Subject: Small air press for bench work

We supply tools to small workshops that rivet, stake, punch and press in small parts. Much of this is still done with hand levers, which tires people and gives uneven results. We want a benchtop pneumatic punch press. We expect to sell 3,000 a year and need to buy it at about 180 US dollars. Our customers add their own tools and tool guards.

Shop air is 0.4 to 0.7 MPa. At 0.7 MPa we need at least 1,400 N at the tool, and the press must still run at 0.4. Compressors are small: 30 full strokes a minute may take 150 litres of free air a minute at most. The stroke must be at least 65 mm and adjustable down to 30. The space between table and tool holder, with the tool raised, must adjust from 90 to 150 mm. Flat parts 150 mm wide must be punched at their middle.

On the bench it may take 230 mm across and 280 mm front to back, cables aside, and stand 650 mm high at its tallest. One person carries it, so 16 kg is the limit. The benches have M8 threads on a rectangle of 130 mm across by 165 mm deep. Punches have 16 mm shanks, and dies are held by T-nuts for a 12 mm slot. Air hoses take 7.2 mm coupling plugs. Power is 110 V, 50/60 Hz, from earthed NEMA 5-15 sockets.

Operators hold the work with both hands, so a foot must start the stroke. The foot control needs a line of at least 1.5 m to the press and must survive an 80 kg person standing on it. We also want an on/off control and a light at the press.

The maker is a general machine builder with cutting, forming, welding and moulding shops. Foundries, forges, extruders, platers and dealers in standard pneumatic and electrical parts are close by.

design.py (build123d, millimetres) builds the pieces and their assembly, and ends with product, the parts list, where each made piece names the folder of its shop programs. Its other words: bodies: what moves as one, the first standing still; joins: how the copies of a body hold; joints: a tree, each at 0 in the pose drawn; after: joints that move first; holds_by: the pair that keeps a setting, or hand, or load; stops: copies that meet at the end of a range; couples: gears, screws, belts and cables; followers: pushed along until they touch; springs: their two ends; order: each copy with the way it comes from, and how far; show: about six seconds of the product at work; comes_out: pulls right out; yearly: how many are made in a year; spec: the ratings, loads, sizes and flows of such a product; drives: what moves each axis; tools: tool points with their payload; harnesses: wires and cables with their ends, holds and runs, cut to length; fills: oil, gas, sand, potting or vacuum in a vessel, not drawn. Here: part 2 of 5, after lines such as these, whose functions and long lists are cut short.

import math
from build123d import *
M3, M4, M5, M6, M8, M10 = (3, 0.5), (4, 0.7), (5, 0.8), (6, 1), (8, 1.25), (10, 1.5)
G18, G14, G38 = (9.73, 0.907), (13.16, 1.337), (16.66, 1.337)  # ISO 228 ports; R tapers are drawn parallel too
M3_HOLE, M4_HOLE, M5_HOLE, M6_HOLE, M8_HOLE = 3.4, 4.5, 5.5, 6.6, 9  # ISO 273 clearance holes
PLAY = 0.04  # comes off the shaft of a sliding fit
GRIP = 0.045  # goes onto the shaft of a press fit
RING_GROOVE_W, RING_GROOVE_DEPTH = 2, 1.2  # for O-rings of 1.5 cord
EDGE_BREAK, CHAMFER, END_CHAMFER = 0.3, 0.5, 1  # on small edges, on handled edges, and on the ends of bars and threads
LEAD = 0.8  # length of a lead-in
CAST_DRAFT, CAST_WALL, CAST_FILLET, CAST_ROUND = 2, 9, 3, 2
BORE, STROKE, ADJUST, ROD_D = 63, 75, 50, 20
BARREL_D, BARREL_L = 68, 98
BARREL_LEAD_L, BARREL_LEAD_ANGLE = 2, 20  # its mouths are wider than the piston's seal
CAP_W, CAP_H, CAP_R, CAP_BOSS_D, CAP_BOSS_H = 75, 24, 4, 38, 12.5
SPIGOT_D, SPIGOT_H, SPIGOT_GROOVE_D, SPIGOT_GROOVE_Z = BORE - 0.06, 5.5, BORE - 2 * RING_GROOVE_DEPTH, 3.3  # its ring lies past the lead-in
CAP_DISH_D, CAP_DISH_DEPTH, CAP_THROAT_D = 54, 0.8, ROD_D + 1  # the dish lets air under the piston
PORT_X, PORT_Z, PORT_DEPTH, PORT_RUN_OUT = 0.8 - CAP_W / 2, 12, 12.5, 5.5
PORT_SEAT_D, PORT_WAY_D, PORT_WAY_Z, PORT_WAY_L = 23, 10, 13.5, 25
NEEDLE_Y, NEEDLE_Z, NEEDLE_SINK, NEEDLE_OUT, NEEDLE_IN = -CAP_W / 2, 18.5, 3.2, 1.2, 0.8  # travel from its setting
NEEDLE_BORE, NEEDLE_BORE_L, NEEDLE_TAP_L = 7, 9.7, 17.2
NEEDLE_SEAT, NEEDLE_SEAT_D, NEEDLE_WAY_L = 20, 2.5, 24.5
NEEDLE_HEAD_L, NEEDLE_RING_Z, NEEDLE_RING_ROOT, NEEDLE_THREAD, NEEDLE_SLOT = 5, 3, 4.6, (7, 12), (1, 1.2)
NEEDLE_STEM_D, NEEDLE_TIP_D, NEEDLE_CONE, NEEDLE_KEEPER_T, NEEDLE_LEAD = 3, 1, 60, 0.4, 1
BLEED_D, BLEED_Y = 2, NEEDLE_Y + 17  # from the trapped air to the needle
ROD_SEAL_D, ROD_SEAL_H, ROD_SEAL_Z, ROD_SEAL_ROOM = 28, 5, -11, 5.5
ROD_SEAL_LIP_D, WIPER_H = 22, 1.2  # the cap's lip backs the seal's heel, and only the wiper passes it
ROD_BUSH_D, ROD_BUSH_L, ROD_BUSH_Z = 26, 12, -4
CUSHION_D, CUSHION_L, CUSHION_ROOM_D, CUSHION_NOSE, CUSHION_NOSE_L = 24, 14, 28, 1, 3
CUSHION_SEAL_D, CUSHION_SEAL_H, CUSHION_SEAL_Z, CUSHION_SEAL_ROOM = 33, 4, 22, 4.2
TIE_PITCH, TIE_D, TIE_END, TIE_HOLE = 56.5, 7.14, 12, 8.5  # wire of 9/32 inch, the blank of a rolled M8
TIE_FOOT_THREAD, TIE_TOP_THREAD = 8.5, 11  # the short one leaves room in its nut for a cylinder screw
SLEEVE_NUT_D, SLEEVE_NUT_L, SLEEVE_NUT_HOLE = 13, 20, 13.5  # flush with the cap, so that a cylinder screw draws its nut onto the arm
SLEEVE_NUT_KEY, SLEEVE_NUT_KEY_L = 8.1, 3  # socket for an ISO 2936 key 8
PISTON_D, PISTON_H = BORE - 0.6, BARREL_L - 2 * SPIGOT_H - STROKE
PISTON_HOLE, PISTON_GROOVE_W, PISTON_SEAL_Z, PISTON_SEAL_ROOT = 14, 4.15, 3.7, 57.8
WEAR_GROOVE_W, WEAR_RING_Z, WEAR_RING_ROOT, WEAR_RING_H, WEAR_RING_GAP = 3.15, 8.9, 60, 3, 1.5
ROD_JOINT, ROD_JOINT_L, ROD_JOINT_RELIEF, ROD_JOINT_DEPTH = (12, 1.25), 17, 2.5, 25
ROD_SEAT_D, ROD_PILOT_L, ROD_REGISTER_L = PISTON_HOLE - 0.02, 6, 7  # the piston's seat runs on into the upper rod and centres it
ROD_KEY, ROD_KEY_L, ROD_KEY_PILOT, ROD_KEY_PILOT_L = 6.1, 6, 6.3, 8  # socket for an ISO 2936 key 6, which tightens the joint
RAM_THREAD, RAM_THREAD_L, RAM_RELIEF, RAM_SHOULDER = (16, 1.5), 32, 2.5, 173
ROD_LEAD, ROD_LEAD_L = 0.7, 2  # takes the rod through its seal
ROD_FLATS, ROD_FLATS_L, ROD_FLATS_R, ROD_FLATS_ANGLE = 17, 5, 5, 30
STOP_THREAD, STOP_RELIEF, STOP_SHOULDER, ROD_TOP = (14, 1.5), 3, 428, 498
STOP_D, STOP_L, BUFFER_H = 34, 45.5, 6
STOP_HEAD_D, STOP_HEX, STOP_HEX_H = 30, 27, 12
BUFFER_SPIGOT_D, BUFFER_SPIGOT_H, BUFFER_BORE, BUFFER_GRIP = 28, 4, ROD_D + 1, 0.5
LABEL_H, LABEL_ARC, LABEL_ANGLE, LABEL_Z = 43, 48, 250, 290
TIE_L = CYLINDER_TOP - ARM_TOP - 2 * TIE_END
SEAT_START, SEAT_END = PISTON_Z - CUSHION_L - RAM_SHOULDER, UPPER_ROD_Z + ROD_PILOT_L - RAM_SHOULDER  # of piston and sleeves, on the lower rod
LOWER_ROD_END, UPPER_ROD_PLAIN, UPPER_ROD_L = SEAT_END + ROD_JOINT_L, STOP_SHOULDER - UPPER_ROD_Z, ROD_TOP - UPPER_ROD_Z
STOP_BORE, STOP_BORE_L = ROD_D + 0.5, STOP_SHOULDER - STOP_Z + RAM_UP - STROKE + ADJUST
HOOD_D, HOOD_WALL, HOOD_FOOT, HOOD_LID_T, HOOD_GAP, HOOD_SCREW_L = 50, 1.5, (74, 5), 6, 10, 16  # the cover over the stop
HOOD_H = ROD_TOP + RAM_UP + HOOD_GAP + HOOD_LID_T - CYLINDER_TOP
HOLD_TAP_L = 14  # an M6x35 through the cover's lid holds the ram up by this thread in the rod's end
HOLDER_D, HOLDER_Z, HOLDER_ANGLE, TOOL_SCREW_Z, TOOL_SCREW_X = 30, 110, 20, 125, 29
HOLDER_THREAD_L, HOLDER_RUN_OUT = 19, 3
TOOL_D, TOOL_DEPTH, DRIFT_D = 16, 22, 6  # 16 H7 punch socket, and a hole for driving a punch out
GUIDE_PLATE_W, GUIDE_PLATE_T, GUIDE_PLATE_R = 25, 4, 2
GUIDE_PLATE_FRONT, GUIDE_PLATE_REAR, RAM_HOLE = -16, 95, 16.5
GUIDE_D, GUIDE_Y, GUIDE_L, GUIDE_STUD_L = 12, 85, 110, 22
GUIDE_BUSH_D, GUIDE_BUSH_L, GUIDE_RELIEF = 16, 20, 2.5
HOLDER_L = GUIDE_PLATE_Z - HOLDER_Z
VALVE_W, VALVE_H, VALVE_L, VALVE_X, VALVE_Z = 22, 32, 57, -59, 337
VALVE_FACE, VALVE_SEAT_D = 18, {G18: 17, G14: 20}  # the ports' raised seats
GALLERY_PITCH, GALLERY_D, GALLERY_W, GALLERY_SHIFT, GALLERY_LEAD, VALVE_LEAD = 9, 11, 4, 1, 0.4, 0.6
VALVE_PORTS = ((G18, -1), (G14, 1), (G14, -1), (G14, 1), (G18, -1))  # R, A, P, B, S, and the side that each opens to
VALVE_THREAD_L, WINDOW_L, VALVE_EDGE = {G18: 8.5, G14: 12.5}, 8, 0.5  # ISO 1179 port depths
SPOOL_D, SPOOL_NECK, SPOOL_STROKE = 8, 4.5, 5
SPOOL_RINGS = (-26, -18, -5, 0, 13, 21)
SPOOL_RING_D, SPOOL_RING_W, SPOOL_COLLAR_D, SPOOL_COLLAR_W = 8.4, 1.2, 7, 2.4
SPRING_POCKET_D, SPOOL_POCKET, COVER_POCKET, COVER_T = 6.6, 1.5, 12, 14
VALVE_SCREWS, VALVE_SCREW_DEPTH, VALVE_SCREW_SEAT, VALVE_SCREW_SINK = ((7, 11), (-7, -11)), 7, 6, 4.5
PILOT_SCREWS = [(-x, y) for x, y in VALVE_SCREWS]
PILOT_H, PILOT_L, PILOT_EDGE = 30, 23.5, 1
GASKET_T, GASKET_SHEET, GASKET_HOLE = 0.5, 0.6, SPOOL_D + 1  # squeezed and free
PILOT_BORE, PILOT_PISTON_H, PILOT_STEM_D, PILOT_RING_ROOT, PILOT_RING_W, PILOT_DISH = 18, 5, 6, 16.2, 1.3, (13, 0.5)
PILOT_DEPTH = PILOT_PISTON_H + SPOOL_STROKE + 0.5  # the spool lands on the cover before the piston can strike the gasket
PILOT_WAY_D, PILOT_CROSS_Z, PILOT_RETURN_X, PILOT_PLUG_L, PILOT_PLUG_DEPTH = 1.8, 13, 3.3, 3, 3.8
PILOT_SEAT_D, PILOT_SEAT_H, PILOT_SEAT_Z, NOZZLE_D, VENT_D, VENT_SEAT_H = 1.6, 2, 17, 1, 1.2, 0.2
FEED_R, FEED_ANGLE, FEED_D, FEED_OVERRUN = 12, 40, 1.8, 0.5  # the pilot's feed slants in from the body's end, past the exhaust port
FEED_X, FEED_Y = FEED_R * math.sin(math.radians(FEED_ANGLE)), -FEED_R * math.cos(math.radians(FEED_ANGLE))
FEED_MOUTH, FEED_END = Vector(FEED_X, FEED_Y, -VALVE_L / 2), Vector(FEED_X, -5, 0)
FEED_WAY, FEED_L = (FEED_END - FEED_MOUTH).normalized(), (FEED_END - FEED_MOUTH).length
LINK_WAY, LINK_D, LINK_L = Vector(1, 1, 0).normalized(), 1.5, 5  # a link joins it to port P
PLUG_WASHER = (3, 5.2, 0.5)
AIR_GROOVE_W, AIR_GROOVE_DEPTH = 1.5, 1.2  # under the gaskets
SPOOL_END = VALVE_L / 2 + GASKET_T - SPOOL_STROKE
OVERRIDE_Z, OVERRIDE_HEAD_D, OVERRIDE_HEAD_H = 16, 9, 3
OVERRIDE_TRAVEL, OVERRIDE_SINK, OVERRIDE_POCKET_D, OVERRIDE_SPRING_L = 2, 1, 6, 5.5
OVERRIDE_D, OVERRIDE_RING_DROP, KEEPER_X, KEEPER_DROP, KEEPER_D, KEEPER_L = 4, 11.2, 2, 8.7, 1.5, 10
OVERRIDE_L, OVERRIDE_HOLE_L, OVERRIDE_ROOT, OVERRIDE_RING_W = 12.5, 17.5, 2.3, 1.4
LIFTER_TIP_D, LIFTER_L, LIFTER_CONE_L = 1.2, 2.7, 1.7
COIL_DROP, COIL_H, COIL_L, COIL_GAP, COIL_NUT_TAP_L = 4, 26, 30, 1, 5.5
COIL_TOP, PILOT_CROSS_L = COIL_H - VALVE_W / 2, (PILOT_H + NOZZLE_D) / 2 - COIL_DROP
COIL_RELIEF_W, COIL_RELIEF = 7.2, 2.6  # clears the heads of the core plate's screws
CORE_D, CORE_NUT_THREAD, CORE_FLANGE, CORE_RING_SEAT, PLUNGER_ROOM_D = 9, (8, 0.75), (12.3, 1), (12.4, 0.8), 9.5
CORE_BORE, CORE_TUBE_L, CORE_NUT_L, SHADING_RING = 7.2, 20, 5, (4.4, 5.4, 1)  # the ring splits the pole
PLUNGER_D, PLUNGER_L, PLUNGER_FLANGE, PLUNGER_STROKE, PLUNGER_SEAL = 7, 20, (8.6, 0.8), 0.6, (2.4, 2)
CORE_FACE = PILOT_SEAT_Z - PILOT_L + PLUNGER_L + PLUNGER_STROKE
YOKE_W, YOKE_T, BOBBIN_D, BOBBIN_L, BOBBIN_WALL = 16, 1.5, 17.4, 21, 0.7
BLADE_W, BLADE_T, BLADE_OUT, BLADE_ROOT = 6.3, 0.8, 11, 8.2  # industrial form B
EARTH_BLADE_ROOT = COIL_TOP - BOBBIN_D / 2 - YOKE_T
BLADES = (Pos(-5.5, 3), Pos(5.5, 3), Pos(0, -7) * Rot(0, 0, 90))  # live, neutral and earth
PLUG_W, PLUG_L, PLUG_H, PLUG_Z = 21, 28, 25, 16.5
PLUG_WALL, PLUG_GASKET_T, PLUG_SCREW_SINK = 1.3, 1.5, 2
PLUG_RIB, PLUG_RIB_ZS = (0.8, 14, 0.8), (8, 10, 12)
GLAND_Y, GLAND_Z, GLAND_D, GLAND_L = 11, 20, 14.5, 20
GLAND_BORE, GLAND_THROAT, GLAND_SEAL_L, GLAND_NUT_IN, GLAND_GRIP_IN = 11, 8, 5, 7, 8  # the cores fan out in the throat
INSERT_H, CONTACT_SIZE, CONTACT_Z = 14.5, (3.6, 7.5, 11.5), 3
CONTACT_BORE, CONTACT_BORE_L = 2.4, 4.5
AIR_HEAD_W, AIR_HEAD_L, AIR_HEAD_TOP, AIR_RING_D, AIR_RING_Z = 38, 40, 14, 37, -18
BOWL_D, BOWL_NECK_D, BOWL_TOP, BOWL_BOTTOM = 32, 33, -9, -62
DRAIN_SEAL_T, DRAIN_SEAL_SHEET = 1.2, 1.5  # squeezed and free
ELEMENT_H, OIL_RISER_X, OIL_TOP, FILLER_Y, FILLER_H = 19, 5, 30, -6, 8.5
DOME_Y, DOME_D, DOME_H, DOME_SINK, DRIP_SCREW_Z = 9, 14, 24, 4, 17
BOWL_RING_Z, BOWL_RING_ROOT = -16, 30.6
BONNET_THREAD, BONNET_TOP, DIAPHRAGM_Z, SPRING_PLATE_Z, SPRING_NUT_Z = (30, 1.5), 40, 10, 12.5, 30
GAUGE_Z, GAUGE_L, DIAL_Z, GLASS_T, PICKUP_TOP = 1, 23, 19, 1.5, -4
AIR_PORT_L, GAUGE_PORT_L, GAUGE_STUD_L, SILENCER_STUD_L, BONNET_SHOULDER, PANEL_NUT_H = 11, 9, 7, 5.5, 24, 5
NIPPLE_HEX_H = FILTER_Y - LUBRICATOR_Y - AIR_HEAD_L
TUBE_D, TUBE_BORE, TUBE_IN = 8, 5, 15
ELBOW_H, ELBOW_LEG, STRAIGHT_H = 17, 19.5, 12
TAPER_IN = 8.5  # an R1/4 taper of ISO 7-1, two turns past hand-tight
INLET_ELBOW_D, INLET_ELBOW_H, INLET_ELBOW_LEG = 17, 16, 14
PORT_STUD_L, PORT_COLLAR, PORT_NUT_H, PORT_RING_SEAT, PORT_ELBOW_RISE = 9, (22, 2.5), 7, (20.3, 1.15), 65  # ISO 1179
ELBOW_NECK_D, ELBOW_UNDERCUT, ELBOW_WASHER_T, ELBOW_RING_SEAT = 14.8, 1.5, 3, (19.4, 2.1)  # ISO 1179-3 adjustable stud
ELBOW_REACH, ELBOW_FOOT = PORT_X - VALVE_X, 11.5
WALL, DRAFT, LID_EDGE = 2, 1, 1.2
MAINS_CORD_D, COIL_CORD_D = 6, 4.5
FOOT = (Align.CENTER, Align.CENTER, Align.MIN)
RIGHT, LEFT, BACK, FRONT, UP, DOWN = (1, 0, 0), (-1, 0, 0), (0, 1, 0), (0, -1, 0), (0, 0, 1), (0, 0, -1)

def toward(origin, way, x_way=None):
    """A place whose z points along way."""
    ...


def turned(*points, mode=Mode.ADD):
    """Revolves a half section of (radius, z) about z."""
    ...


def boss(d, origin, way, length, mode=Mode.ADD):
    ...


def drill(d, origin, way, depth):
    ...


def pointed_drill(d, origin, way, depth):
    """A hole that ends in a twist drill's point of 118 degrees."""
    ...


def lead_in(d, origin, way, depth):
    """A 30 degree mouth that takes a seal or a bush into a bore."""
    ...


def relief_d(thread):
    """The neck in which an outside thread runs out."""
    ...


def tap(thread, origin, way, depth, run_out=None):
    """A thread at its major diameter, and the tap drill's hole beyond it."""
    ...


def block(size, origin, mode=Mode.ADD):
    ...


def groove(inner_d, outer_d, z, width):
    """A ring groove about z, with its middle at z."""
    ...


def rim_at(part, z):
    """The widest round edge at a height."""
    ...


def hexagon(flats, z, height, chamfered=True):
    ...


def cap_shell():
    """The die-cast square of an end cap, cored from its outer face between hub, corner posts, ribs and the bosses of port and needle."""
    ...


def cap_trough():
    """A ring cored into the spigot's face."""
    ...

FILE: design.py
def make_end_cap():
    """Its outer face is z = 0, and the barrel lies toward +z. Both caps are alike."""
    spigot, top, dish = SPIGOT_D / 2, CAP_H + SPIGOT_H, CAP_DISH_D / 2
    port, needle = (PORT_X, 0, PORT_Z), (0, NEEDLE_Y, NEEDLE_Z)
    with BuildPart() as part:
        add(cap_shell())
        boss(CAP_BOSS_D - 0.1, (0, 0, 0), DOWN, CAP_BOSS_H)
        chamfer(rim_at(part, -CAP_BOSS_H), END_CHAMFER)
        turned((0, CAP_H), (spigot, CAP_H), (spigot, top - CHAMFER), (spigot - EDGE_BREAK, top), (dish, top),
               (dish - CAP_DISH_DEPTH, top - CAP_DISH_DEPTH), (0, top - CAP_DISH_DEPTH))
        add(cap_trough(), mode=Mode.SUBTRACT)
        groove(SPIGOT_GROOVE_D, BORE, CAP_H + SPIGOT_GROOVE_Z, RING_GROOVE_W)  # barrel O-ring
        Hole(CAP_THROAT_D / 2)
        drill(ROD_SEAL_LIP_D, (0, 0, ROD_SEAL_Z), DOWN, CAP_BOSS_H)
        drill(ROD_SEAL_D, (0, 0, ROD_SEAL_Z), UP, ROD_SEAL_ROOM)
        drill(ROD_BUSH_D, (0, 0, ROD_BUSH_Z), UP, CAP_H)  # H7
        drill(CUSHION_ROOM_D, (0, 0, ROD_BUSH_Z + ROD_BUSH_L), UP, CAP_H)
        drill(CUSHION_SEAL_D, (0, 0, CUSHION_SEAL_Z), UP, CUSHION_SEAL_ROOM)
        lead_in(ROD_SEAL_LIP_D, (0, 0, -CAP_BOSS_H), UP, CHAMFER)
        lead_in(ROD_BUSH_D, (0, 0, ROD_BUSH_Z + ROD_BUSH_L), DOWN, LEAD)
        lead_in(CUSHION_ROOM_D, (0, 0, top - CAP_DISH_DEPTH), DOWN, CHAMFER)
        with GridLocations(TIE_PITCH, TIE_PITCH, 2, 2):
            Hole(TIE_HOLE / 2)
            drill(SLEEVE_NUT_HOLE, (0, 0, 0), UP, SLEEVE_NUT_L)
        drill(PORT_SEAT_D, port, LEFT, 1)
        tap(G38, port, RIGHT, PORT_DEPTH, PORT_RUN_OUT)
        drill(PORT_WAY_D, (PORT_X, 0, PORT_WAY_Z), RIGHT, PORT_WAY_L)
        drill(NEEDLE_BORE, needle, BACK, NEEDLE_BORE_L)  # needle's head, thread and seat
        lead_in(NEEDLE_BORE, needle, BACK, NEEDLE_LEAD)
        tap(M5, needle, BACK, NEEDLE_TAP_L, NEEDLE_SEAT - NEEDLE_TAP_L)
        drill(NEEDLE_SEAT_D, needle, BACK, NEEDLE_WAY_L)
        drill(BLEED_D, (0, BLEED_Y, top), DOWN, top - NEEDLE_Z)
    return part.part


def make_barrel():
    inner, outer = BORE / 2, BARREL_D / 2
    mouth = inner + BARREL_LEAD_L * math.tan(math.radians(BARREL_LEAD_ANGLE))
    with BuildPart() as part:
        turned((mouth, 0), (outer, 0), (outer, BARREL_L), (mouth, BARREL_L), (inner, BARREL_L - BARREL_LEAD_L), (inner, BARREL_LEAD_L))
    return part.part


def make_label():
    with BuildPart() as part:
        with BuildSketch(Plane.XZ):
            with Locations((BARREL_D / 2, 0)):
                Rectangle(0.15, LABEL_H, align=Align.MIN)
        revolve(axis=Axis.Z, revolution_arc=LABEL_ARC)
    return part.part


def make_tie_rod():
    """Its threads are rolled up from the shank."""
    with BuildPart() as part:
        boss(TIE_D, (0, 0, 0), UP, TIE_L)
        boss(M8[0], (0, 0, 0), UP, TIE_FOOT_THREAD)
        boss(M8[0], (0, 0, TIE_L), DOWN, TIE_TOP_THREAD)
        chamfer([rim_at(part, 0), rim_at(part, TIE_L)], LEAD)
    return part.part


def make_sleeve_nut():
    """Tapped right through: the tie rod enters one end, a mounting screw the other, through the key's socket."""
    with BuildPart() as part:
        Cylinder(SLEEVE_NUT_D / 2, SLEEVE_NUT_L, align=FOOT)
        chamfer(part.edges().filter_by(GeomType.CIRCLE), EDGE_BREAK)
        Hole(M8[0] / 2)
        add(hexagon(SLEEVE_NUT_KEY, 0, SLEEVE_NUT_KEY_L, chamfered=False), mode=Mode.SUBTRACT)
    return part.part


def make_lower_rod():
    """Its shoulder over the ram nut is z = 0."""
    rod = (ROD_D - PLAY) / 2
    with BuildPart() as part:
        turned((0, 0), (rod - ROD_LEAD, 0), (rod, ROD_LEAD_L), (rod, SEAT_START), (0, SEAT_START))
        boss(RAM_THREAD[0], (0, 0, 0), DOWN, RAM_THREAD_L)  # ISO 15552 rod end of bore 63
        boss(ROD_SEAT_D, (0, 0, 0), UP, SEAT_END)
        boss(ROD_JOINT[0], (0, 0, 0), UP, LOWER_ROD_END)
        chamfer([rim_at(part, -RAM_THREAD_L), rim_at(part, LOWER_ROD_END)], END_CHAMFER)
        chamfer(rim_at(part, SEAT_END), CHAMFER)
        groove(relief_d(RAM_THREAD), ROD_D, -RAM_RELIEF / 2, RAM_RELIEF)
        groove(relief_d(ROD_JOINT), ROD_D, SEAT_END + ROD_JOINT_RELIEF / 2, ROD_JOINT_RELIEF)
        with BuildSketch(Plane.XZ):  # spanner flats, which run out with the cutter's radius
            with GridLocations(ROD_FLATS + 2 * ROD_FLATS_R, 0, 2, 1):
                SlotCenterToCenter(2 * ROD_FLATS_L, 2 * ROD_FLATS_R, rotation=90)
        extrude(amount=ROD_D, both=True, mode=Mode.SUBTRACT)
    return part.part


def make_upper_rod():
    rod = (ROD_D - PLAY) / 2
    with BuildPart() as part:
        turned((0, 0), (rod, 0), (rod, UPPER_ROD_PLAIN - ROD_LEAD_L), (rod - ROD_LEAD, UPPER_ROD_PLAIN), (0, UPPER_ROD_PLAIN))
        boss(STOP_THREAD[0], (0, 0, 0), UP, UPPER_ROD_L)
        chamfer(rim_at(part, 0), EDGE_BREAK)
        chamfer(rim_at(part, UPPER_ROD_L), END_CHAMFER)
        groove(relief_d(STOP_THREAD), ROD_D, UPPER_ROD_PLAIN + STOP_RELIEF / 2, STOP_RELIEF)
        tap(ROD_JOINT, (0, 0, 0), UP, ROD_JOINT_DEPTH)
        drill(PISTON_HOLE, (0, 0, 0), UP, ROD_REGISTER_L)  # H7
        drill(ROD_KEY_PILOT, (0, 0, UPPER_ROD_L), DOWN, ROD_KEY_PILOT_L)
        tap(M6, (0, 0, UPPER_ROD_L - ROD_KEY_PILOT_L), DOWN, HOLD_TAP_L)
        add(hexagon(ROD_KEY, UPPER_ROD_L - ROD_KEY_L, ROD_KEY_L, chamfered=False), mode=Mode.SUBTRACT)
    return part.part


def make_piston():
    with BuildPart() as part:
        Cylinder(PISTON_D / 2, PISTON_H, align=FOOT)
        chamfer(part.edges().filter_by(GeomType.CIRCLE), CHAMFER)
        groove(PISTON_SEAL_ROOT, BORE, PISTON_SEAL_Z, PISTON_GROOVE_W)
        groove(WEAR_RING_ROOT, BORE, WEAR_RING_Z, WEAR_GROOVE_W)
        Hole(PISTON_HOLE / 2)
        drill(PISTON_HOLE + 2 * RING_GROOVE_DEPTH, (0, 0, PISTON_H), DOWN, RING_GROOVE_W)  # static O-ring
    return part.part


def make_wear_ring():
    with BuildPart() as part:
        Cylinder(BORE / 2 - 0.05, WEAR_RING_H, align=FOOT)
        Hole(WEAR_RING_ROOT / 2)
        block((BORE, WEAR_RING_GAP, WEAR_RING_H), (BORE / 2, 0, 0), Mode.SUBTRACT)
    return part.part


def make_cushion_sleeve():
    outer, inner = CUSHION_D / 2, PISTON_HOLE / 2
    with BuildPart() as part:
        turned((inner, 0), (outer, 0), (outer, CUSHION_L - CUSHION_NOSE_L), (outer - CUSHION_NOSE, CUSHION_L), (inner, CUSHION_L))
        chamfer(rim_at(part, 0), EDGE_BREAK)
        lead_in(PISTON_HOLE, (0, 0, CUSHION_L), DOWN, LEAD)  # clears the radius at the rod's shoulder
    return part.part


def make_cushion_needle():
    """z = 0 is its slotted face. Its cone shuts on the seat's edge, and leaves the seat when it is screwed right out."""
    head, thread, stem, tip, end = NEEDLE_BORE / 2 - 0.1, M5[0] / 2, NEEDLE_STEM_D / 2, NEEDLE_TIP_D / 2, NEEDLE_THREAD[1]
    slope = math.tan(math.radians(NEEDLE_CONE / 2))
    apex = NEEDLE_SEAT - NEEDLE_SINK - NEEDLE_IN + NEEDLE_SEAT_D / 2 / slope
    with BuildPart() as part:
        turned((0, 0), (head, 0), (head, NEEDLE_HEAD_L), (thread, NEEDLE_HEAD_L), (thread, end), (stem, end + 1),
               (stem, apex - stem / slope), (tip, apex - tip / slope), (0, apex - tip / slope))
        chamfer(rim_at(part, 0), EDGE_BREAK)
        groove(relief_d(M5), NEEDLE_BORE, (NEEDLE_HEAD_L + NEEDLE_THREAD[0]) / 2, NEEDLE_THREAD[0] - NEEDLE_HEAD_L)
        groove(NEEDLE_RING_ROOT, NEEDLE_BORE, NEEDLE_RING_Z, RING_GROOVE_W)
        block((NEEDLE_SLOT[0], NEEDLE_BORE, NEEDLE_SLOT[1]), (0, 0, 0), Mode.SUBTRACT)
    return part.part


def make_needle_keeper():
    """Its teeth bite into the bore, so that the needle can't be screwed right out."""
    with BuildPart() as part:
        with BuildSketch():
            Circle(NEEDLE_BORE / 2 + GRIP)
            Circle(2.2, mode=Mode.SUBTRACT)
            with PolarLocations(NEEDLE_BORE / 2, 6):
                Circle(0.6, mode=Mode.SUBTRACT)
        extrude(amount=NEEDLE_KEEPER_T)
    return part.part


def make_lip_seal(shaft_d, seat_d, height):
    """Its lips are drawn 0.2 into the shaft and the seat."""
    inner, outer = shaft_d / 2, seat_d / 2
    with BuildPart() as part:
        turned((inner + 0.2, 0), (outer - 0.2, 0), (outer + 0.2, height), (outer - 0.9, height), ((inner + outer) / 2, height / 2),
               (inner + 0.9, height), (inner - 0.2, height))
    return part.part

def make_rod_seal():
    rod = ROD_D / 2
    with BuildPart() as part:
        add(make_lip_seal(ROD_D, ROD_SEAL_D, ROD_SEAL_H))
        turned((rod + 0.2, 0), (ROD_SEAL_LIP_D / 2, 0), (rod + 0.4, -WIPER_H), (rod - 0.1, -WIPER_H))  # the wiper
    return part.part


def make_stroke_stop():
    head, top = STOP_HEAD_D / 2, STOP_L + STOP_HEX_H
    with BuildPart() as part:
        Cylinder(STOP_D / 2, STOP_L, align=FOOT)
        chamfer(part.edges().filter_by(GeomType.CIRCLE), CHAMFER)
        with BuildSketch(Plane.XY.offset(STOP_L)):
            RegularPolygon(STOP_HEX / 2, 6, major_radius=False)
            Circle(STOP_HEAD_D / 2, mode=Mode.INTERSECT)
        extrude(amount=STOP_HEX_H)
        turned((head - CHAMFER, top), (head + CHAMFER, top), (head + CHAMFER, top - 2 * CHAMFER), mode=Mode.SUBTRACT)
        Hole(STOP_THREAD[0] / 2)
        drill(STOP_BORE, (0, 0, 0), UP, STOP_BORE_L)
        drill(BUFFER_SPIGOT_D, (0, 0, 0), UP, BUFFER_SPIGOT_H)
    return part.part


def make_buffer():
    inner, outer, spigot, top = BUFFER_BORE / 2, STOP_D / 2, (BUFFER_SPIGOT_D + BUFFER_GRIP) / 2, BUFFER_H + BUFFER_SPIGOT_H
    with BuildPart() as part:
        turned((inner, 0), (outer, 0), (outer, BUFFER_H), (spigot, BUFFER_H), (spigot, top - LEAD), (spigot - CHAMFER, top), (inner, top))
    return part.part


def make_stop_cover():
    """Foot, tube and lid, welded; z = 0 is the top cap's face."""
    width, foot = HOOD_FOOT
    with BuildPart() as part:
        with BuildSketch():
            RectangleRounded(width, width, CAP_R)
        extrude(amount=foot)
        boss(HOOD_D, (0, 0, 0), UP, HOOD_H)
        chamfer(rim_at(part, HOOD_H), END_CHAMFER)
        drill(HOOD_D - 2 * HOOD_WALL, (0, 0, 0), UP, HOOD_H - HOOD_LID_T)
        Hole(M6_HOLE / 2)  # for the screw that holds the ram up
        for tie in HOOD_TIES:
            drill(M8_HOLE, tie.position, UP, foot)
    return part.part


# Tool holder and guide
def make_tool_holder():
    """The punch bears on the floor between its socket and the ram's thread."""
    with BuildPart() as part:
        Cylinder(HOLDER_D / 2, HOLDER_L, align=FOOT)
        drill(TOOL_D, (0, 0, 0), UP, TOOL_DEPTH)
        chamfer(part.edges().group_by(Axis.Z)[0] + part.edges().group_by(Axis.Z)[-1], CHAMFER)
        tap(RAM_THREAD, (0, 0, HOLDER_L), DOWN, HOLDER_THREAD_L, HOLDER_RUN_OUT)
        Hole(DRIFT_D / 2)
        tap(M6, (0, 0, TOOL_SCREW_Z - HOLDER_Z), RIGHT, HOLDER_D)
    return part.part


def make_guide_plate():
    with BuildPart() as part:
        with BuildSketch():
            with Locations((0, (GUIDE_PLATE_FRONT + GUIDE_PLATE_REAR) / 2)):
                RectangleRounded(GUIDE_PLATE_W, GUIDE_PLATE_REAR - GUIDE_PLATE_FRONT, GUIDE_PLATE_R)
            Circle(RAM_HOLE / 2, mode=Mode.SUBTRACT)
            with Locations((0, GUIDE_Y)):
                Circle(M8_HOLE / 2, mode=Mode.SUBTRACT)
        extrude(amount=GUIDE_PLATE_T)
    return part.part


def make_guide_rod():
    with BuildPart() as part:
        boss(GUIDE_D - PLAY, (0, 0, 0), UP, GUIDE_L)
        boss(M8[0], (0, 0, 0), DOWN, GUIDE_STUD_L)
        chamfer([rim_at(part, -GUIDE_STUD_L), rim_at(part, GUIDE_L)], END_CHAMFER)
        groove(relief_d(M8), GUIDE_D, -GUIDE_RELIEF / 2, GUIDE_RELIEF)
    return part.part


# Solenoid valve
def make_valve_body():
    end = VALVE_L / 2
    with BuildPart() as part:
        Box(VALVE_W, VALVE_H, VALVE_L)
        fillet(part.edges().filter_by(Axis.Z), VALVE_EDGE)
        for k, (thread, side) in enumerate(VALVE_PORTS, -2):
            boss(VALVE_SEAT_D[thread], (0, 0, k * GALLERY_PITCH), (0, side, 0), VALVE_FACE)
        Hole(SPOOL_D / 2)
        for k, (thread, side) in enumerate(VALVE_PORTS, -2):
            z = k * GALLERY_PITCH
            with BuildSketch(Plane.XY.offset(z)):  # the gallery, and its window to the port
                with Locations((0, side * GALLERY_SHIFT)):
                    Circle(GALLERY_D / 2)
                with Locations((0, side * VALVE_H / 4)):
                    Rectangle(WINDOW_L, VALVE_H / 2)
            extrude(amount=GALLERY_W / 2, both=True, mode=Mode.SUBTRACT)
            for way in (-1, 1):
                lead_in(SPOOL_D, (0, 0, z + way * GALLERY_W / 2), (0, 0, way), GALLERY_LEAD)
            drill(thread[0], (0, side * VALVE_FACE, z), (0, -side, 0), VALVE_THREAD_L[thread])
        for way in (-1, 1):
            lead_in(SPOOL_D, (0, 0, way * end), (0, 0, -way), VALVE_LEAD)
            for x, y in VALVE_SCREWS:
                tap(M3, (x, y, way * end), (0, 0, -way), VALVE_SCREW_DEPTH)
        pointed_drill(FEED_D, FEED_MOUTH - FEED_WAY * FEED_OVERRUN, FEED_WAY, FEED_L + 2 * FEED_OVERRUN)
        drill(LINK_D, FEED_END, -LINK_WAY, LINK_L)
    return part.part


def make_spool():
    """Drawn at rest, with z = 0 at port P. Each seal lies deep between two collars."""
    start, end = -VALVE_L / 2, SPOOL_END
    first, *inner, last = SPOOL_RINGS
    with BuildPart() as part:
        boss(SPOOL_D - 0.1, (0, 0, start), UP, end - start)
        groove(SPOOL_NECK, SPOOL_D, (first + last) / 2, last - first - SPOOL_COLLAR_W)
        with Locations(*((0, 0, z) for z in inner)):
            Cylinder(SPOOL_COLLAR_D / 2, SPOOL_COLLAR_W)
        for z in SPOOL_RINGS:
            groove(SPOOL_NECK, SPOOL_D, z, SPOOL_RING_W)
        drill(SPRING_POCKET_D, (0, 0, end), DOWN, SPOOL_POCKET)
    return part.part


def make_spool_seal():
    """A moulded ring of oval section, deeper than it is wide."""
    with BuildPart() as part:
        Cylinder(SPOOL_RING_D / 2, SPOOL_RING_W)
        fillet(part.edges().filter_by(GeomType.CIRCLE), 0.4 * SPOOL_RING_W)
        Hole(SPOOL_NECK / 2)
    return part.part


def make_pilot_piston():
    """z = 0 is the end of its stem. It only abuts the spool, so their two bores need not be in line."""
    crown = PILOT_DEPTH + GASKET_T
    with BuildPart() as part:
        boss(PILOT_STEM_D, (0, 0, 0), UP, crown)
        boss(PILOT_BORE - 0.2, (0, 0, crown), DOWN, PILOT_PISTON_H)
        chamfer([rim_at(part, 0), rim_at(part, crown)], EDGE_BREAK)
        groove(PILOT_RING_ROOT, PILOT_BORE, crown - PILOT_PISTON_H / 2, PILOT_RING_W)
        drill(PILOT_DISH[0], (0, 0, crown), DOWN, PILOT_DISH[1])  # lets the pilot air onto the crown
    return part.part


def make_pilot_housing():
    """z runs forward from the gasket."""
    axis, room_floor = -COIL_DROP, PILOT_SEAT_Z - PILOT_SEAT_H
    with BuildPart() as part:
        with BuildSketch():
            RectangleRounded(VALVE_W, PILOT_H, PILOT_EDGE)
        extrude(amount=PILOT_L)
        drill(PILOT_BORE, (0, 0, 0), UP, PILOT_DEPTH)
        lead_in(PILOT_BORE, (0, 0, 0), UP, GALLERY_LEAD)
        drill(PLUNGER_ROOM_D, (0, axis, room_floor), UP, PILOT_L)
        drill(CORE_RING_SEAT[0], (0, axis, PILOT_L), DOWN, CORE_FLANGE[1] + CORE_RING_SEAT[1])
        boss(PILOT_SEAT_D, (0, axis, room_floor), UP, PILOT_SEAT_H)
        drill(NOZZLE_D, (0, axis, PILOT_CROSS_Z), UP, PILOT_L)
        with BuildSketch():
            SlotArc(Edge.make_circle(FEED_R, start_angle=270 - FEED_ANGLE, end_angle=270), AIR_GROOVE_W)  # from the body's feed
            with Locations((-VALVE_W / 2, 0)):
                Rectangle(VALVE_W, AIR_GROOVE_W)  # vents the back of the piston
        extrude(amount=AIR_GROOVE_DEPTH, mode=Mode.SUBTRACT)
        drill(PILOT_WAY_D, (0, -FEED_R, 0), UP, PILOT_CROSS_Z)
        drill(PILOT_WAY_D, (0, -PILOT_H / 2, PILOT_CROSS_Z), BACK, PILOT_CROSS_L)
        tap(M3, (0, -PILOT_H / 2, PILOT_CROSS_Z), BACK, PILOT_PLUG_DEPTH)
        drill(OVERRIDE_D, (0, PILOT_H / 2, OVERRIDE_Z), FRONT, OVERRIDE_HOLE_L)
        drill(OVERRIDE_POCKET_D, (0, PILOT_H / 2, OVERRIDE_Z), FRONT, OVERRIDE_SINK + OVERRIDE_SPRING_L)
        drill(OVERRIDE_HEAD_D + 0.2, (0, PILOT_H / 2, OVERRIDE_Z), FRONT, OVERRIDE_SINK + OVERRIDE_TRAVEL)
        drill(PILOT_WAY_D, (PILOT_RETURN_X, axis, 0), UP, PILOT_SEAT_Z)  # plunger room to piston
        drill(KEEPER_D, (KEEPER_X, PILOT_H / 2 - KEEPER_DROP, PILOT_L), DOWN, KEEPER_L + 0.5)
        with Locations(*[(x, y, PILOT_L) for x, y in PILOT_SCREWS]):
            Hole(M3_HOLE / 2)
    return part.part


def make_valve_gasket():
    with BuildPart() as part:
        with BuildSketch():
            RectangleRounded(VALVE_W, PILOT_H, PILOT_EDGE)
            Circle(GASKET_HOLE / 2, mode=Mode.SUBTRACT)
            with Locations((FEED_X, FEED_Y)):
                Circle(FEED_D / 2, mode=Mode.SUBTRACT)
            with Locations(*VALVE_SCREWS):
                Circle(M3_HOLE / 2, mode=Mode.SUBTRACT)
        extrude(amount=GASKET_SHEET)
    return part.part


def make_valve_cover():
    """It seats the spool's spring, and its groove vents the spring's room."""
    with BuildPart() as part:
        with BuildSketch():
            RectangleRounded(VALVE_W, PILOT_H, PILOT_EDGE)
        extrude(amount=COVER_T)
        drill(SPRING_POCKET_D, (0, 0, 0), UP, COVER_POCKET)
        with BuildSketch():
            Rectangle(AIR_GROOVE_W, PILOT_H, align=(Align.CENTER, Align.MAX))
        extrude(amount=AIR_GROOVE_DEPTH, mode=Mode.SUBTRACT)
        with Locations(*[(x, y, COVER_T) for x, y in VALVE_SCREWS]):
            CounterBoreHole(M3_HOLE / 2, VALVE_SCREW_SEAT / 2, VALVE_SCREW_SINK)
    return part.part


def make_pilot_plug():
    """z = 0 is the housing's face, under its sealing washer."""
    with BuildPart() as part:
        add(hexagon(5.5, PLUG_WASHER[2], 1.5))
        boss(M3[0], (0, 0, -PILOT_PLUG_L), UP, PILOT_PLUG_L + 1)
    return part.part


def make_override():
    """A button that springs back: while it is held down, its cone wedges the plunger off its seat. z = 0 is the housing's top."""
    lifter, tip = PILOT_SEAT_Z + PLUNGER_STROKE - OVERRIDE_Z, -OVERRIDE_L - LIFTER_L
    with BuildPart() as part:
        boss(OVERRIDE_HEAD_D, (0, 0, -OVERRIDE_SINK), UP, OVERRIDE_SINK + OVERRIDE_HEAD_H)
        chamfer(rim_at(part, OVERRIDE_HEAD_H), EDGE_BREAK)
        boss(OVERRIDE_D - 0.1, (0, 0, 0), DOWN, OVERRIDE_L)
        groove(OVERRIDE_ROOT, OVERRIDE_D, -OVERRIDE_RING_DROP, OVERRIDE_RING_W)
        groove(OVERRIDE_ROOT, OVERRIDE_D, OVERRIDE_TRAVEL / 2 - KEEPER_DROP, OVERRIDE_TRAVEL + KEEPER_D + 2 * GRIP)
        turned((0, tip), (LIFTER_TIP_D / 2, tip), (lifter, tip + LIFTER_CONE_L), (lifter, -OVERRIDE_L), (0, -OVERRIDE_L))
    return part.part


# Solenoid: z runs forward along its axis
def make_core_tube():
    """z = 0 is the pilot housing's face. It is brass, so that the flux has to cross the gap over the plunger."""
    with BuildPart() as part:
        boss(CORE_FLANGE[0], (0, 0, 0), DOWN, CORE_FLANGE[1])
        boss(CORE_D - 0.1, (0, 0, 0), UP, CORE_TUBE_L)
        Hole(CORE_BORE / 2)
    return part.part


def make_core_plate():
    """Holds the core tube's flange down on its O-ring."""
    with BuildPart() as part:
        with BuildSketch():
            RectangleRounded(VALVE_W, PILOT_H, PILOT_EDGE)
            with Locations((0, -COIL_DROP)):
                Circle(CORE_D / 2, mode=Mode.SUBTRACT)
            with Locations(*PILOT_SCREWS):
                Circle(M3_HOLE / 2, mode=Mode.SUBTRACT)
        extrude(amount=COIL_GAP)
    return part.part


def make_fixed_core():
    with BuildPart() as part:
        boss(CORE_BORE, (0, 0, CORE_FACE), UP, CORE_TUBE_L - CORE_FACE)
        boss(CORE_D - 0.1, (0, 0, CORE_TUBE_L), UP, COIL_L - CORE_TUBE_L)
        boss(CORE_NUT_THREAD[0], (0, 0, COIL_L), UP, CORE_NUT_L)
        add(Pos(0, 0, CORE_FACE) * make_ring(*SHADING_RING), mode=Mode.SUBTRACT)  # its copper ring stops the hum on AC
        boss(PILOT_SEAT_D, (0, 0, CORE_FACE), DOWN, VENT_SEAT_H)  # presses into the lifted plunger's seal
        drill(VENT_D, (0, 0, 0), UP, COIL_L + CORE_NUT_L)  # pilot vent
    return part.part


def make_plunger():
    with BuildPart() as part:
        Cylinder(PLUNGER_D / 2, PLUNGER_L, align=FOOT)
        boss(PLUNGER_FLANGE[0], (0, 0, 0), UP, PLUNGER_FLANGE[1])  # seats the spring, which leaves the pole its whole face
        for z, way in ((0, UP), (PLUNGER_L, DOWN)):
            drill(PLUNGER_SEAL[0], (0, 0, z), way, PLUNGER_SEAL[1])
        with GridLocations(PLUNGER_D, 0, 2, 1):
            block((1.4, 1.4, PLUNGER_L), (0, 0, 0), Mode.SUBTRACT)  # air ways to the vent
    return part.part


def make_bobbin():
    with BuildPart() as part:
        boss(BOBBIN_D, (0, 0, (COIL_L - BOBBIN_L) / 2), UP, BOBBIN_L)
        groove(CORE_D + 2 * BOBBIN_WALL, BOBBIN_D, COIL_L / 2, BOBBIN_L - 2 * BOBBIN_WALL)
        Hole(CORE_D / 2)
    return part.part


def make_winding():
    with BuildPart() as part:
        boss(BOBBIN_D - 0.4, (0, 0, (COIL_L - BOBBIN_L) / 2 + BOBBIN_WALL), UP, BOBBIN_L - 2 * BOBBIN_WALL)
        Hole(CORE_D / 2 + BOBBIN_WALL)
    return part.part


def make_yoke():
    with BuildPart() as part:
        with BuildSketch(Plane.YZ):
            with Locations((0, COIL_L / 2)):
                RectangleRounded(BOBBIN_D + 2 * YOKE_T, BOBBIN_L + 2 * YOKE_T, YOKE_T)
                Rectangle(BOBBIN_D, BOBBIN_L, mode=Mode.SUBTRACT)
        extrude(amount=YOKE_W / 2, both=True)
        Hole(CORE_D / 2)
        drill(M3[0], (0, 0, PLUG_Z), BACK, COIL_TOP)
        with Locations(*(ON_COIL * place for place in BLADES[:2])):
            block((BLADE_T + 4.4, BLADE_W + 4.4, BLADE_ROOT), (0, 0, -BLADE_ROOT), Mode.SUBTRACT)  # keeps clear of the live blades
    return part.part


def make_blade(root):
    """z = 0 is the coil's top; its root reaches the winding or the yoke."""
    with BuildPart() as part:
        block((BLADE_T, BLADE_W, root + BLADE_OUT), (0, 0, -root))
        chamfer(part.edges().filter_by(Axis.X).group_by(Axis.Z)[-1], 1)
    return part.part


def make_coil():
    """The jacket that is moulded round bobbin, winding, yoke and blades."""
    with BuildPart() as part:
        with BuildSketch():
            with Locations((0, COIL_TOP - COIL_H / 2)):
                RectangleRounded(VALVE_W, COIL_H, 1.5)
            Circle(CORE_D / 2, mode=Mode.SUBTRACT)
        extrude(amount=COIL_L)
        with BuildSketch():
            with Locations(*((math.copysign(VALVE_W / 2, x), math.copysign(PILOT_H / 2, y) + COIL_DROP) for x, y in PILOT_SCREWS)):
                RectangleRounded(2 * COIL_RELIEF_W, 2 * COIL_RELIEF_W, VALVE_SCREW_SEAT / 2)
        extrude(amount=COIL_RELIEF, mode=Mode.SUBTRACT)
        add([make_bobbin(), make_winding(), make_yoke()], mode=Mode.SUBTRACT)
        add([ON_COIL * place * make_blade(root) for place, root in zip(BLADES, (BLADE_ROOT, BLADE_ROOT, EARTH_BLADE_ROOT))], mode=Mode.SUBTRACT)
        drill(M3[0], (0, COIL_TOP, PLUG_Z), FRONT, EARTH_BLADE_ROOT + YOKE_T)
    return part.part


def make_coil_nut():
    with BuildPart() as part:
        with BuildSketch():
            Circle(8.5)
            with PolarLocations(8.5, 12):
                Circle(1)
        extrude(amount=5)
        boss(15, (0, 0, 5), UP, 1.5)
        drill(CORE_NUT_THREAD[0], (0, 0, 0), UP, COIL_NUT_TAP_L)
        drill(VENT_D, (0, 0, CORE_NUT_L - COIL_GAP), FRONT, 10)  # pilot vent
    return part.part


# Coil plug: z = 0 is the top of its gasket, and its gland points along +y
def make_coil_plug():
    gland, mouth = (0, GLAND_Y, GLAND_Z), (0, GLAND_Y + GLAND_L, GLAND_Z)
    with BuildPart() as part:
        with BuildSketch():
            RectangleRounded(PLUG_W, PLUG_L, 1.5)
        extrude(amount=PLUG_H)
        fillet(part.faces().sort_by(Axis.Z)[-1].edges(), 0.8)
        with Locations(*((0, 0, z) for z in PLUG_RIB_ZS)), GridLocations(PLUG_W, 0, 2, 1):
            Box(*PLUG_RIB)  # finger ribs
        boss(GLAND_D, gland, BACK, GLAND_L)
        block((PLUG_W - 2 * PLUG_WALL, PLUG_L - 2 * PLUG_WALL, PLUG_H - PLUG_WALL), (0, 0, 0), Mode.SUBTRACT)
        boss(8.5, (0, 0, PLUG_H), DOWN, PLUG_WALL + PLUG_SCREW_SINK)
        drill(GLAND_THROAT, gland, BACK, GLAND_L)
        drill(GLAND_BORE, mouth, FRONT, GLAND_NUT_IN + GLAND_SEAL_L)
        with Locations((0, 0, PLUG_H)):
            CounterBoreHole(M3_HOLE / 2, 3.2, PLUG_SCREW_SINK)
    return part.part


def blade_slots():
    with BuildSketch() as sketch:
        with Locations(*BLADES):
            Rectangle(BLADE_T, BLADE_W)
        Circle(M3_HOLE / 2)
    return sketch.sketch


def make_plug_gasket():
    with BuildPart() as part:
        with BuildSketch():
            RectangleRounded(PLUG_W, PLUG_L, 1.5)
            add(blade_slots(), mode=Mode.SUBTRACT)
        extrude(amount=-PLUG_GASKET_T)
    return part.part


def make_plug_insert():
    with BuildPart() as part:
        Box(PLUG_W - 2 * PLUG_WALL, PLUG_L - 2 * PLUG_WALL, INSERT_H, align=FOOT)
        boss(6, (0, 0, 0), UP, PLUG_H - PLUG_WALL - PLUG_SCREW_SINK)
        extrude(blade_slots(), amount=PLUG_H, mode=Mode.SUBTRACT)
        with Locations(*BLADES):
            block(CONTACT_SIZE, (0, 0, CONTACT_Z), Mode.SUBTRACT)
    return part.part


def make_plug_terminal():
    with BuildPart() as part:
        block(CONTACT_SIZE, (0, 0, CONTACT_Z))
        block((BLADE_T, BLADE_W, BLADE_OUT), (0, 0, 0), Mode.SUBTRACT)
        drill(CONTACT_BORE, (0, 0, INSERT_H), DOWN, CONTACT_BORE_L)  # takes the core's end
    return part.part


def make_gland_nut():
    with BuildPart() as part:
        turned((0, -GLAND_NUT_IN), (GLAND_BORE / 2, -GLAND_NUT_IN), (GLAND_BORE / 2, 2), (5.2, 2), (5.2, 7.5), (0, 7.5))
        add(hexagon(13, 1, 4))
        Hole(COIL_CORD_D / 2 + 0.5)
    return part.part


def make_silencer():
    with BuildPart() as part:
        boss(G18[0], (0, 0, 0), DOWN, SILENCER_STUD_L)
        add(hexagon(11, 0, 2))
        turned((0, 2), (4, 2), (3.4, 8.5), (0, 8.5))
        drill(5, (0, 0, 7.5), DOWN, 14)
    return part.part


# Fittings
def port_collar():
    """Holds an O-ring against the spot face of a G3/8 port. A parallel thread doesn't wedge the die casting."""
    with BuildPart() as part:
        boss(PORT_COLLAR[0], (0, 0, 0), UP, PORT_COLLAR[1])
        add(hexagon(21, 1.5, PORT_NUT_H - 1.5))
        drill(PORT_RING_SEAT[0], (0, 0, 0), UP, PORT_RING_SEAT[1])
    return part.part


def make_elbow_washer():
    """Closes round the stud's plain neck, and cups the O-ring on the port's spot face."""
    with BuildPart() as part:
        add(make_ring(ELBOW_NECK_D, PORT_COLLAR[0], ELBOW_WASHER_T))
        drill(ELBOW_RING_SEAT[0], (0, 0, 0), UP, ELBOW_RING_SEAT[1])
    return part.part


def make_valve_elbow():
    """Its stud points along -z into the top cap, its G1/4 socket along -y toward port A."""
    corner = (0, 0, ELBOW_REACH)
    with BuildPart() as part:
        Cylinder(G38[0] / 2, 2 * PORT_STUD_L)
        groove(ELBOW_NECK_D, PORT_SEAT_D, (ELBOW_WASHER_T - ELBOW_UNDERCUT) / 2, ELBOW_WASHER_T + ELBOW_UNDERCUT)  # the O-ring seals here
        boss(13, (0, 0, 0), UP, ELBOW_REACH)
        with Locations(toward(corner, FRONT, UP)):
            add(hexagon(17, -7, 7 + ELBOW_FOOT))
        drill(6, corner, DOWN, ELBOW_REACH + PORT_STUD_L)
        tap(G14, (0, -ELBOW_FOOT, ELBOW_REACH), BACK, VALVE_THREAD_L[G14], 3)
    return part.part


def make_supply_fitting():
    with BuildPart() as part:
        boss(G14[0], (0, 0, 0), DOWN, TAPER_IN)
        add(hexagon(14, 0, STRAIGHT_H / 2))
        boss(13.5, (0, 0, 0), UP, STRAIGHT_H - 2.5)
        boss(10, (0, 0, 0), UP, STRAIGHT_H)
        boss(13.5, (0, 0, STRAIGHT_H), DOWN, 1.5)  # release collar
        drill(TUBE_D, (0, 0, STRAIGHT_H), DOWN, TUBE_IN)
        Hole(3)
    return part.part


def make_push_in_elbow(port):
    """The thread points along -z, the tube's socket along +x."""
    corner = (0, 0, ELBOW_H)
    with BuildPart() as part:
        add(port_collar() if port == G38 else hexagon(14, 0, 6))
        boss(port[0], (0, 0, 2), DOWN, 2 + (PORT_STUD_L if port == G38 else TAPER_IN))
        boss(11.5, (0, 0, 6), UP, ELBOW_H - 6)
        with BuildSketch(Plane.XY.offset(ELBOW_H)) as leg:
            Polygon((-6.5, 0), (ELBOW_LEG - 2.5, 0), (ELBOW_LEG - 2.5, 7.5), (6, 7.5), (4, 6.3), (-6.5, 6.3), align=None)
            fillet(leg.vertices().group_by(Axis.X)[0].sort_by(Axis.Y)[-1], 4)
        revolve(axis=Axis(corner, RIGHT))
        boss(10, corner, RIGHT, ELBOW_LEG)
        boss(12.5, (ELBOW_LEG, 0, ELBOW_H), LEFT, 1.5)  # release collar
        drill(TUBE_D, (ELBOW_LEG, 0, ELBOW_H), LEFT, TUBE_IN)
        drill(6, corner, RIGHT, ELBOW_LEG)
        drill(6.5, (0, 0, ELBOW_H + 3.5), DOWN, 30)
    return part.part


def make_nipple():
    with BuildPart() as part:
        boss(G14[0], (0, 0, -TAPER_IN), UP, NIPPLE_HEX_H + 2 * TAPER_IN)
        add(hexagon(14, 0, NIPPLE_HEX_H))
        Hole(4)
    return part.part


def make_inlet_elbow():
    """Turns the hose's coupling away from the arm. The stud points along -z, the socket along +x."""
    corner, mouth = (0, 0, INLET_ELBOW_H), (INLET_ELBOW_LEG, 0, INLET_ELBOW_H)
    with BuildPart() as part:
        boss(INLET_ELBOW_D, mouth, LEFT, INLET_ELBOW_LEG + INLET_ELBOW_D / 2)
        chamfer(part.edges().filter_by(GeomType.CIRCLE), END_CHAMFER)
        boss(G14[0], corner, DOWN, INLET_ELBOW_H + TAPER_IN)
        add(hexagon(14, 2, 5))
        drill(7, corner, DOWN, INLET_ELBOW_H + TAPER_IN)
        tap(G14, mouth, LEFT, VALVE_THREAD_L[G14], 5.5)
    return part.part


def make_inlet_plug():
    with BuildPart() as part:  # quick coupling plug of bore 7.2
        boss(G14[0], (0, 0, 0), DOWN, TAPER_IN)
        add(hexagon(14, 0, 6))
        turned((0, 6), (6, 6), (6, 13), (4.8, 14), (4.8, 16.5), (6, 17.5), (6, 20), (5, 21), (5, 26), (0, 26))
        Hole(3.6)
    return part.part


# Filter-regulator and lubricator: z = 0 is the level of their ports
def air_head_blank():
    with BuildPart() as part:
        with BuildSketch(Plane.XY.offset(BOWL_TOP + 1)) as plan:
            Rectangle(AIR_HEAD_W, AIR_HEAD_L)
            chamfer(plan.vertices(), 9)
        extrude(amount=AIR_HEAD_TOP - BOWL_TOP - 1)
        boss(AIR_RING_D, (0, 0, AIR_RING_Z), UP, -AIR_RING_Z)
        drill(BOWL_NECK_D, (0, 0, BOWL_TOP), DOWN, 10)
        for side in (1, -1):
            drill(G14[0], (0, side * AIR_HEAD_L / 2, 0), (0, -side, 0), AIR_PORT_L + 1)
    return part.part


def make_filter_head():
    with BuildPart() as part:
        add(air_head_blank())
        drill(5, (0, 10, BOWL_TOP), UP, 6)  # inlet to bowl
        drill(10, (0, 0, BOWL_TOP), UP, 7)  # poppet's room
        drill(6, (0, 0, BOWL_TOP), UP, 15)  # seat
        drill(5, (0, 0, 3), FRONT, 12)  # outlet
        drill(2, (0, 0, 2), LEFT, 12)
        drill(G18[0], (-AIR_HEAD_W / 2, 0, GAUGE_Z), RIGHT, GAUGE_PORT_L)  # gauge port
        Hole(1.6)
        drill(24, (0, 0, 8), UP, AIR_HEAD_TOP)
        drill(BONNET_THREAD[0], (0, 0, DIAPHRAGM_Z), UP, AIR_HEAD_TOP)
    return part.part

def make_lubricator_head():
    riser = Vector(-1, DOME_Y, OIL_TOP - DOME_SINK + 1)
    with BuildPart() as part:
        add(air_head_blank())
        with BuildSketch(Plane.XY.offset(AIR_HEAD_TOP)):
            with Locations((0, (DOME_Y + FILLER_Y) / 2)):
                SlotCenterToCenter(DOME_Y - FILLER_Y, DOME_D + 5, rotation=90)
        extrude(amount=OIL_TOP - AIR_HEAD_TOP, taper=CAST_DRAFT)
        drill(5, (0, -AIR_HEAD_L / 2, 0), BACK, AIR_HEAD_L)  # venturi
        drill(1.5, (0, DOME_Y - 1.5, 0), UP, OIL_TOP)  # drip hole
        drill(DOME_D - 3, (0, DOME_Y, OIL_TOP), DOWN, DOME_SINK)
        drill(3.5, (OIL_RISER_X, 0, BOWL_TOP), UP, 9.5)  # oil riser with its check ball
        drill(1.5, (OIL_RISER_X - 0.8, 0, 0), riser, riser.length)
        drill(1, (-1.5, 0, BOWL_TOP), UP, 9)  # pressure to the bowl
        drill(M8[0], (0, FILLER_Y, OIL_TOP), DOWN, 10)
        drill(3, (-1, FILLER_Y, OIL_TOP - 9), (-1, 0, -4), OIL_TOP + 2)  # from the filler past the venturi to the bowl
    return part.part


def make_bowl(drained):
    outer, neck = BOWL_D / 2, BOWL_NECK_D / 2
    with BuildPart() as part:
        with BuildSketch(Plane.XZ) as half:
            Polygon((0, BOWL_BOTTOM), (outer, BOWL_BOTTOM), (outer, AIR_RING_Z), (neck, AIR_RING_Z), (neck, BOWL_TOP),
                    (outer - WALL, BOWL_TOP), (outer - WALL, BOWL_BOTTOM + WALL), (0, BOWL_BOTTOM + WALL), align=None)
            fillet(half.vertices().group_by(Axis.Y)[1].sort_by(Axis.X)[-1], 9 - WALL)
            fillet(half.vertices().group_by(Axis.Y)[0].sort_by(Axis.X)[-1], 9)
        revolve(axis=Axis.Z)
        groove(BOWL_RING_ROOT, BOWL_NECK_D, BOWL_RING_Z, RING_GROOVE_W)
        boss(12, (0, 0, BOWL_BOTTOM), DOWN, 5)
        with PolarLocations(outer, 8):
            block((2.5, 2, 8), (0, 0, AIR_RING_Z - 8))  # finger ribs
        if drained:
            Hole(3)
    return part.part


def make_drain():
    floor, end = BOWL_BOTTOM + WALL + DRAIN_SEAL_T, BOWL_BOTTOM - 5
    with BuildPart() as part:
        turned((0, floor + 1.5), (5.5, floor + 1.5), (5.5, floor), (3, floor), (3, end), (4.5, end), (4.5, end - 4), (3, end - 6),
               (1.2, end - 6), (1.2, end - 10), (1.8, end - 10), (1, end - 13), (0, end - 13))
    return part.part


def make_swirl_vane():
    with BuildPart() as part:
        Cylinder(8, 9, align=FOOT)
        with Locations((0, 0, 3)), PolarLocations(10.5, 10):
            Box(6, 5, 0.8, rotation=(40, 0, 0))
        Hole(5)
        block((11, 2, 2), (0, 0, 0))  # bridge for the baffle's stem and the closing spring
        boss(6, (0, 0, 0), UP, 2)
        Hole(1.5)
    return part.part


def make_baffle():
    with BuildPart() as part:
        turned((0, -1.5), (9, -1.5), (12.5, -3.5), (12.5, -2), (9, 0), (1.5, 0), (1.5, ELEMENT_H + 2), (0, ELEMENT_H + 2))
    return part.part


def make_poppet():
    with BuildPart() as part:
        turned((0, -6), (3.8, -6), (3.8, -4), (1.5, -4), (1.5, DIAPHRAGM_Z), (0, DIAPHRAGM_Z))
    return part.part


def make_diaphragm():
    with BuildPart() as part:  # with its spring plate and relief hole
        boss(BONNET_THREAD[0], (0, 0, DIAPHRAGM_Z), UP, 1)
        boss(18, (0, 0, DIAPHRAGM_Z), UP, SPRING_PLATE_Z - DIAPHRAGM_Z)
        Hole(0.5)
    return part.part


def make_bonnet():
    outer = BONNET_THREAD[0] / 2
    with BuildPart() as part:
        turned((12, DIAPHRAGM_Z + 1), (outer, DIAPHRAGM_Z + 1), (outer, BONNET_SHOULDER), (11.5, BONNET_SHOULDER + 1), (11.5, BONNET_TOP), (3.1, BONNET_TOP),
               (3.1, BONNET_TOP - 3), (9, BONNET_TOP - 3), (9, 22), (12, 20))
    return part.part
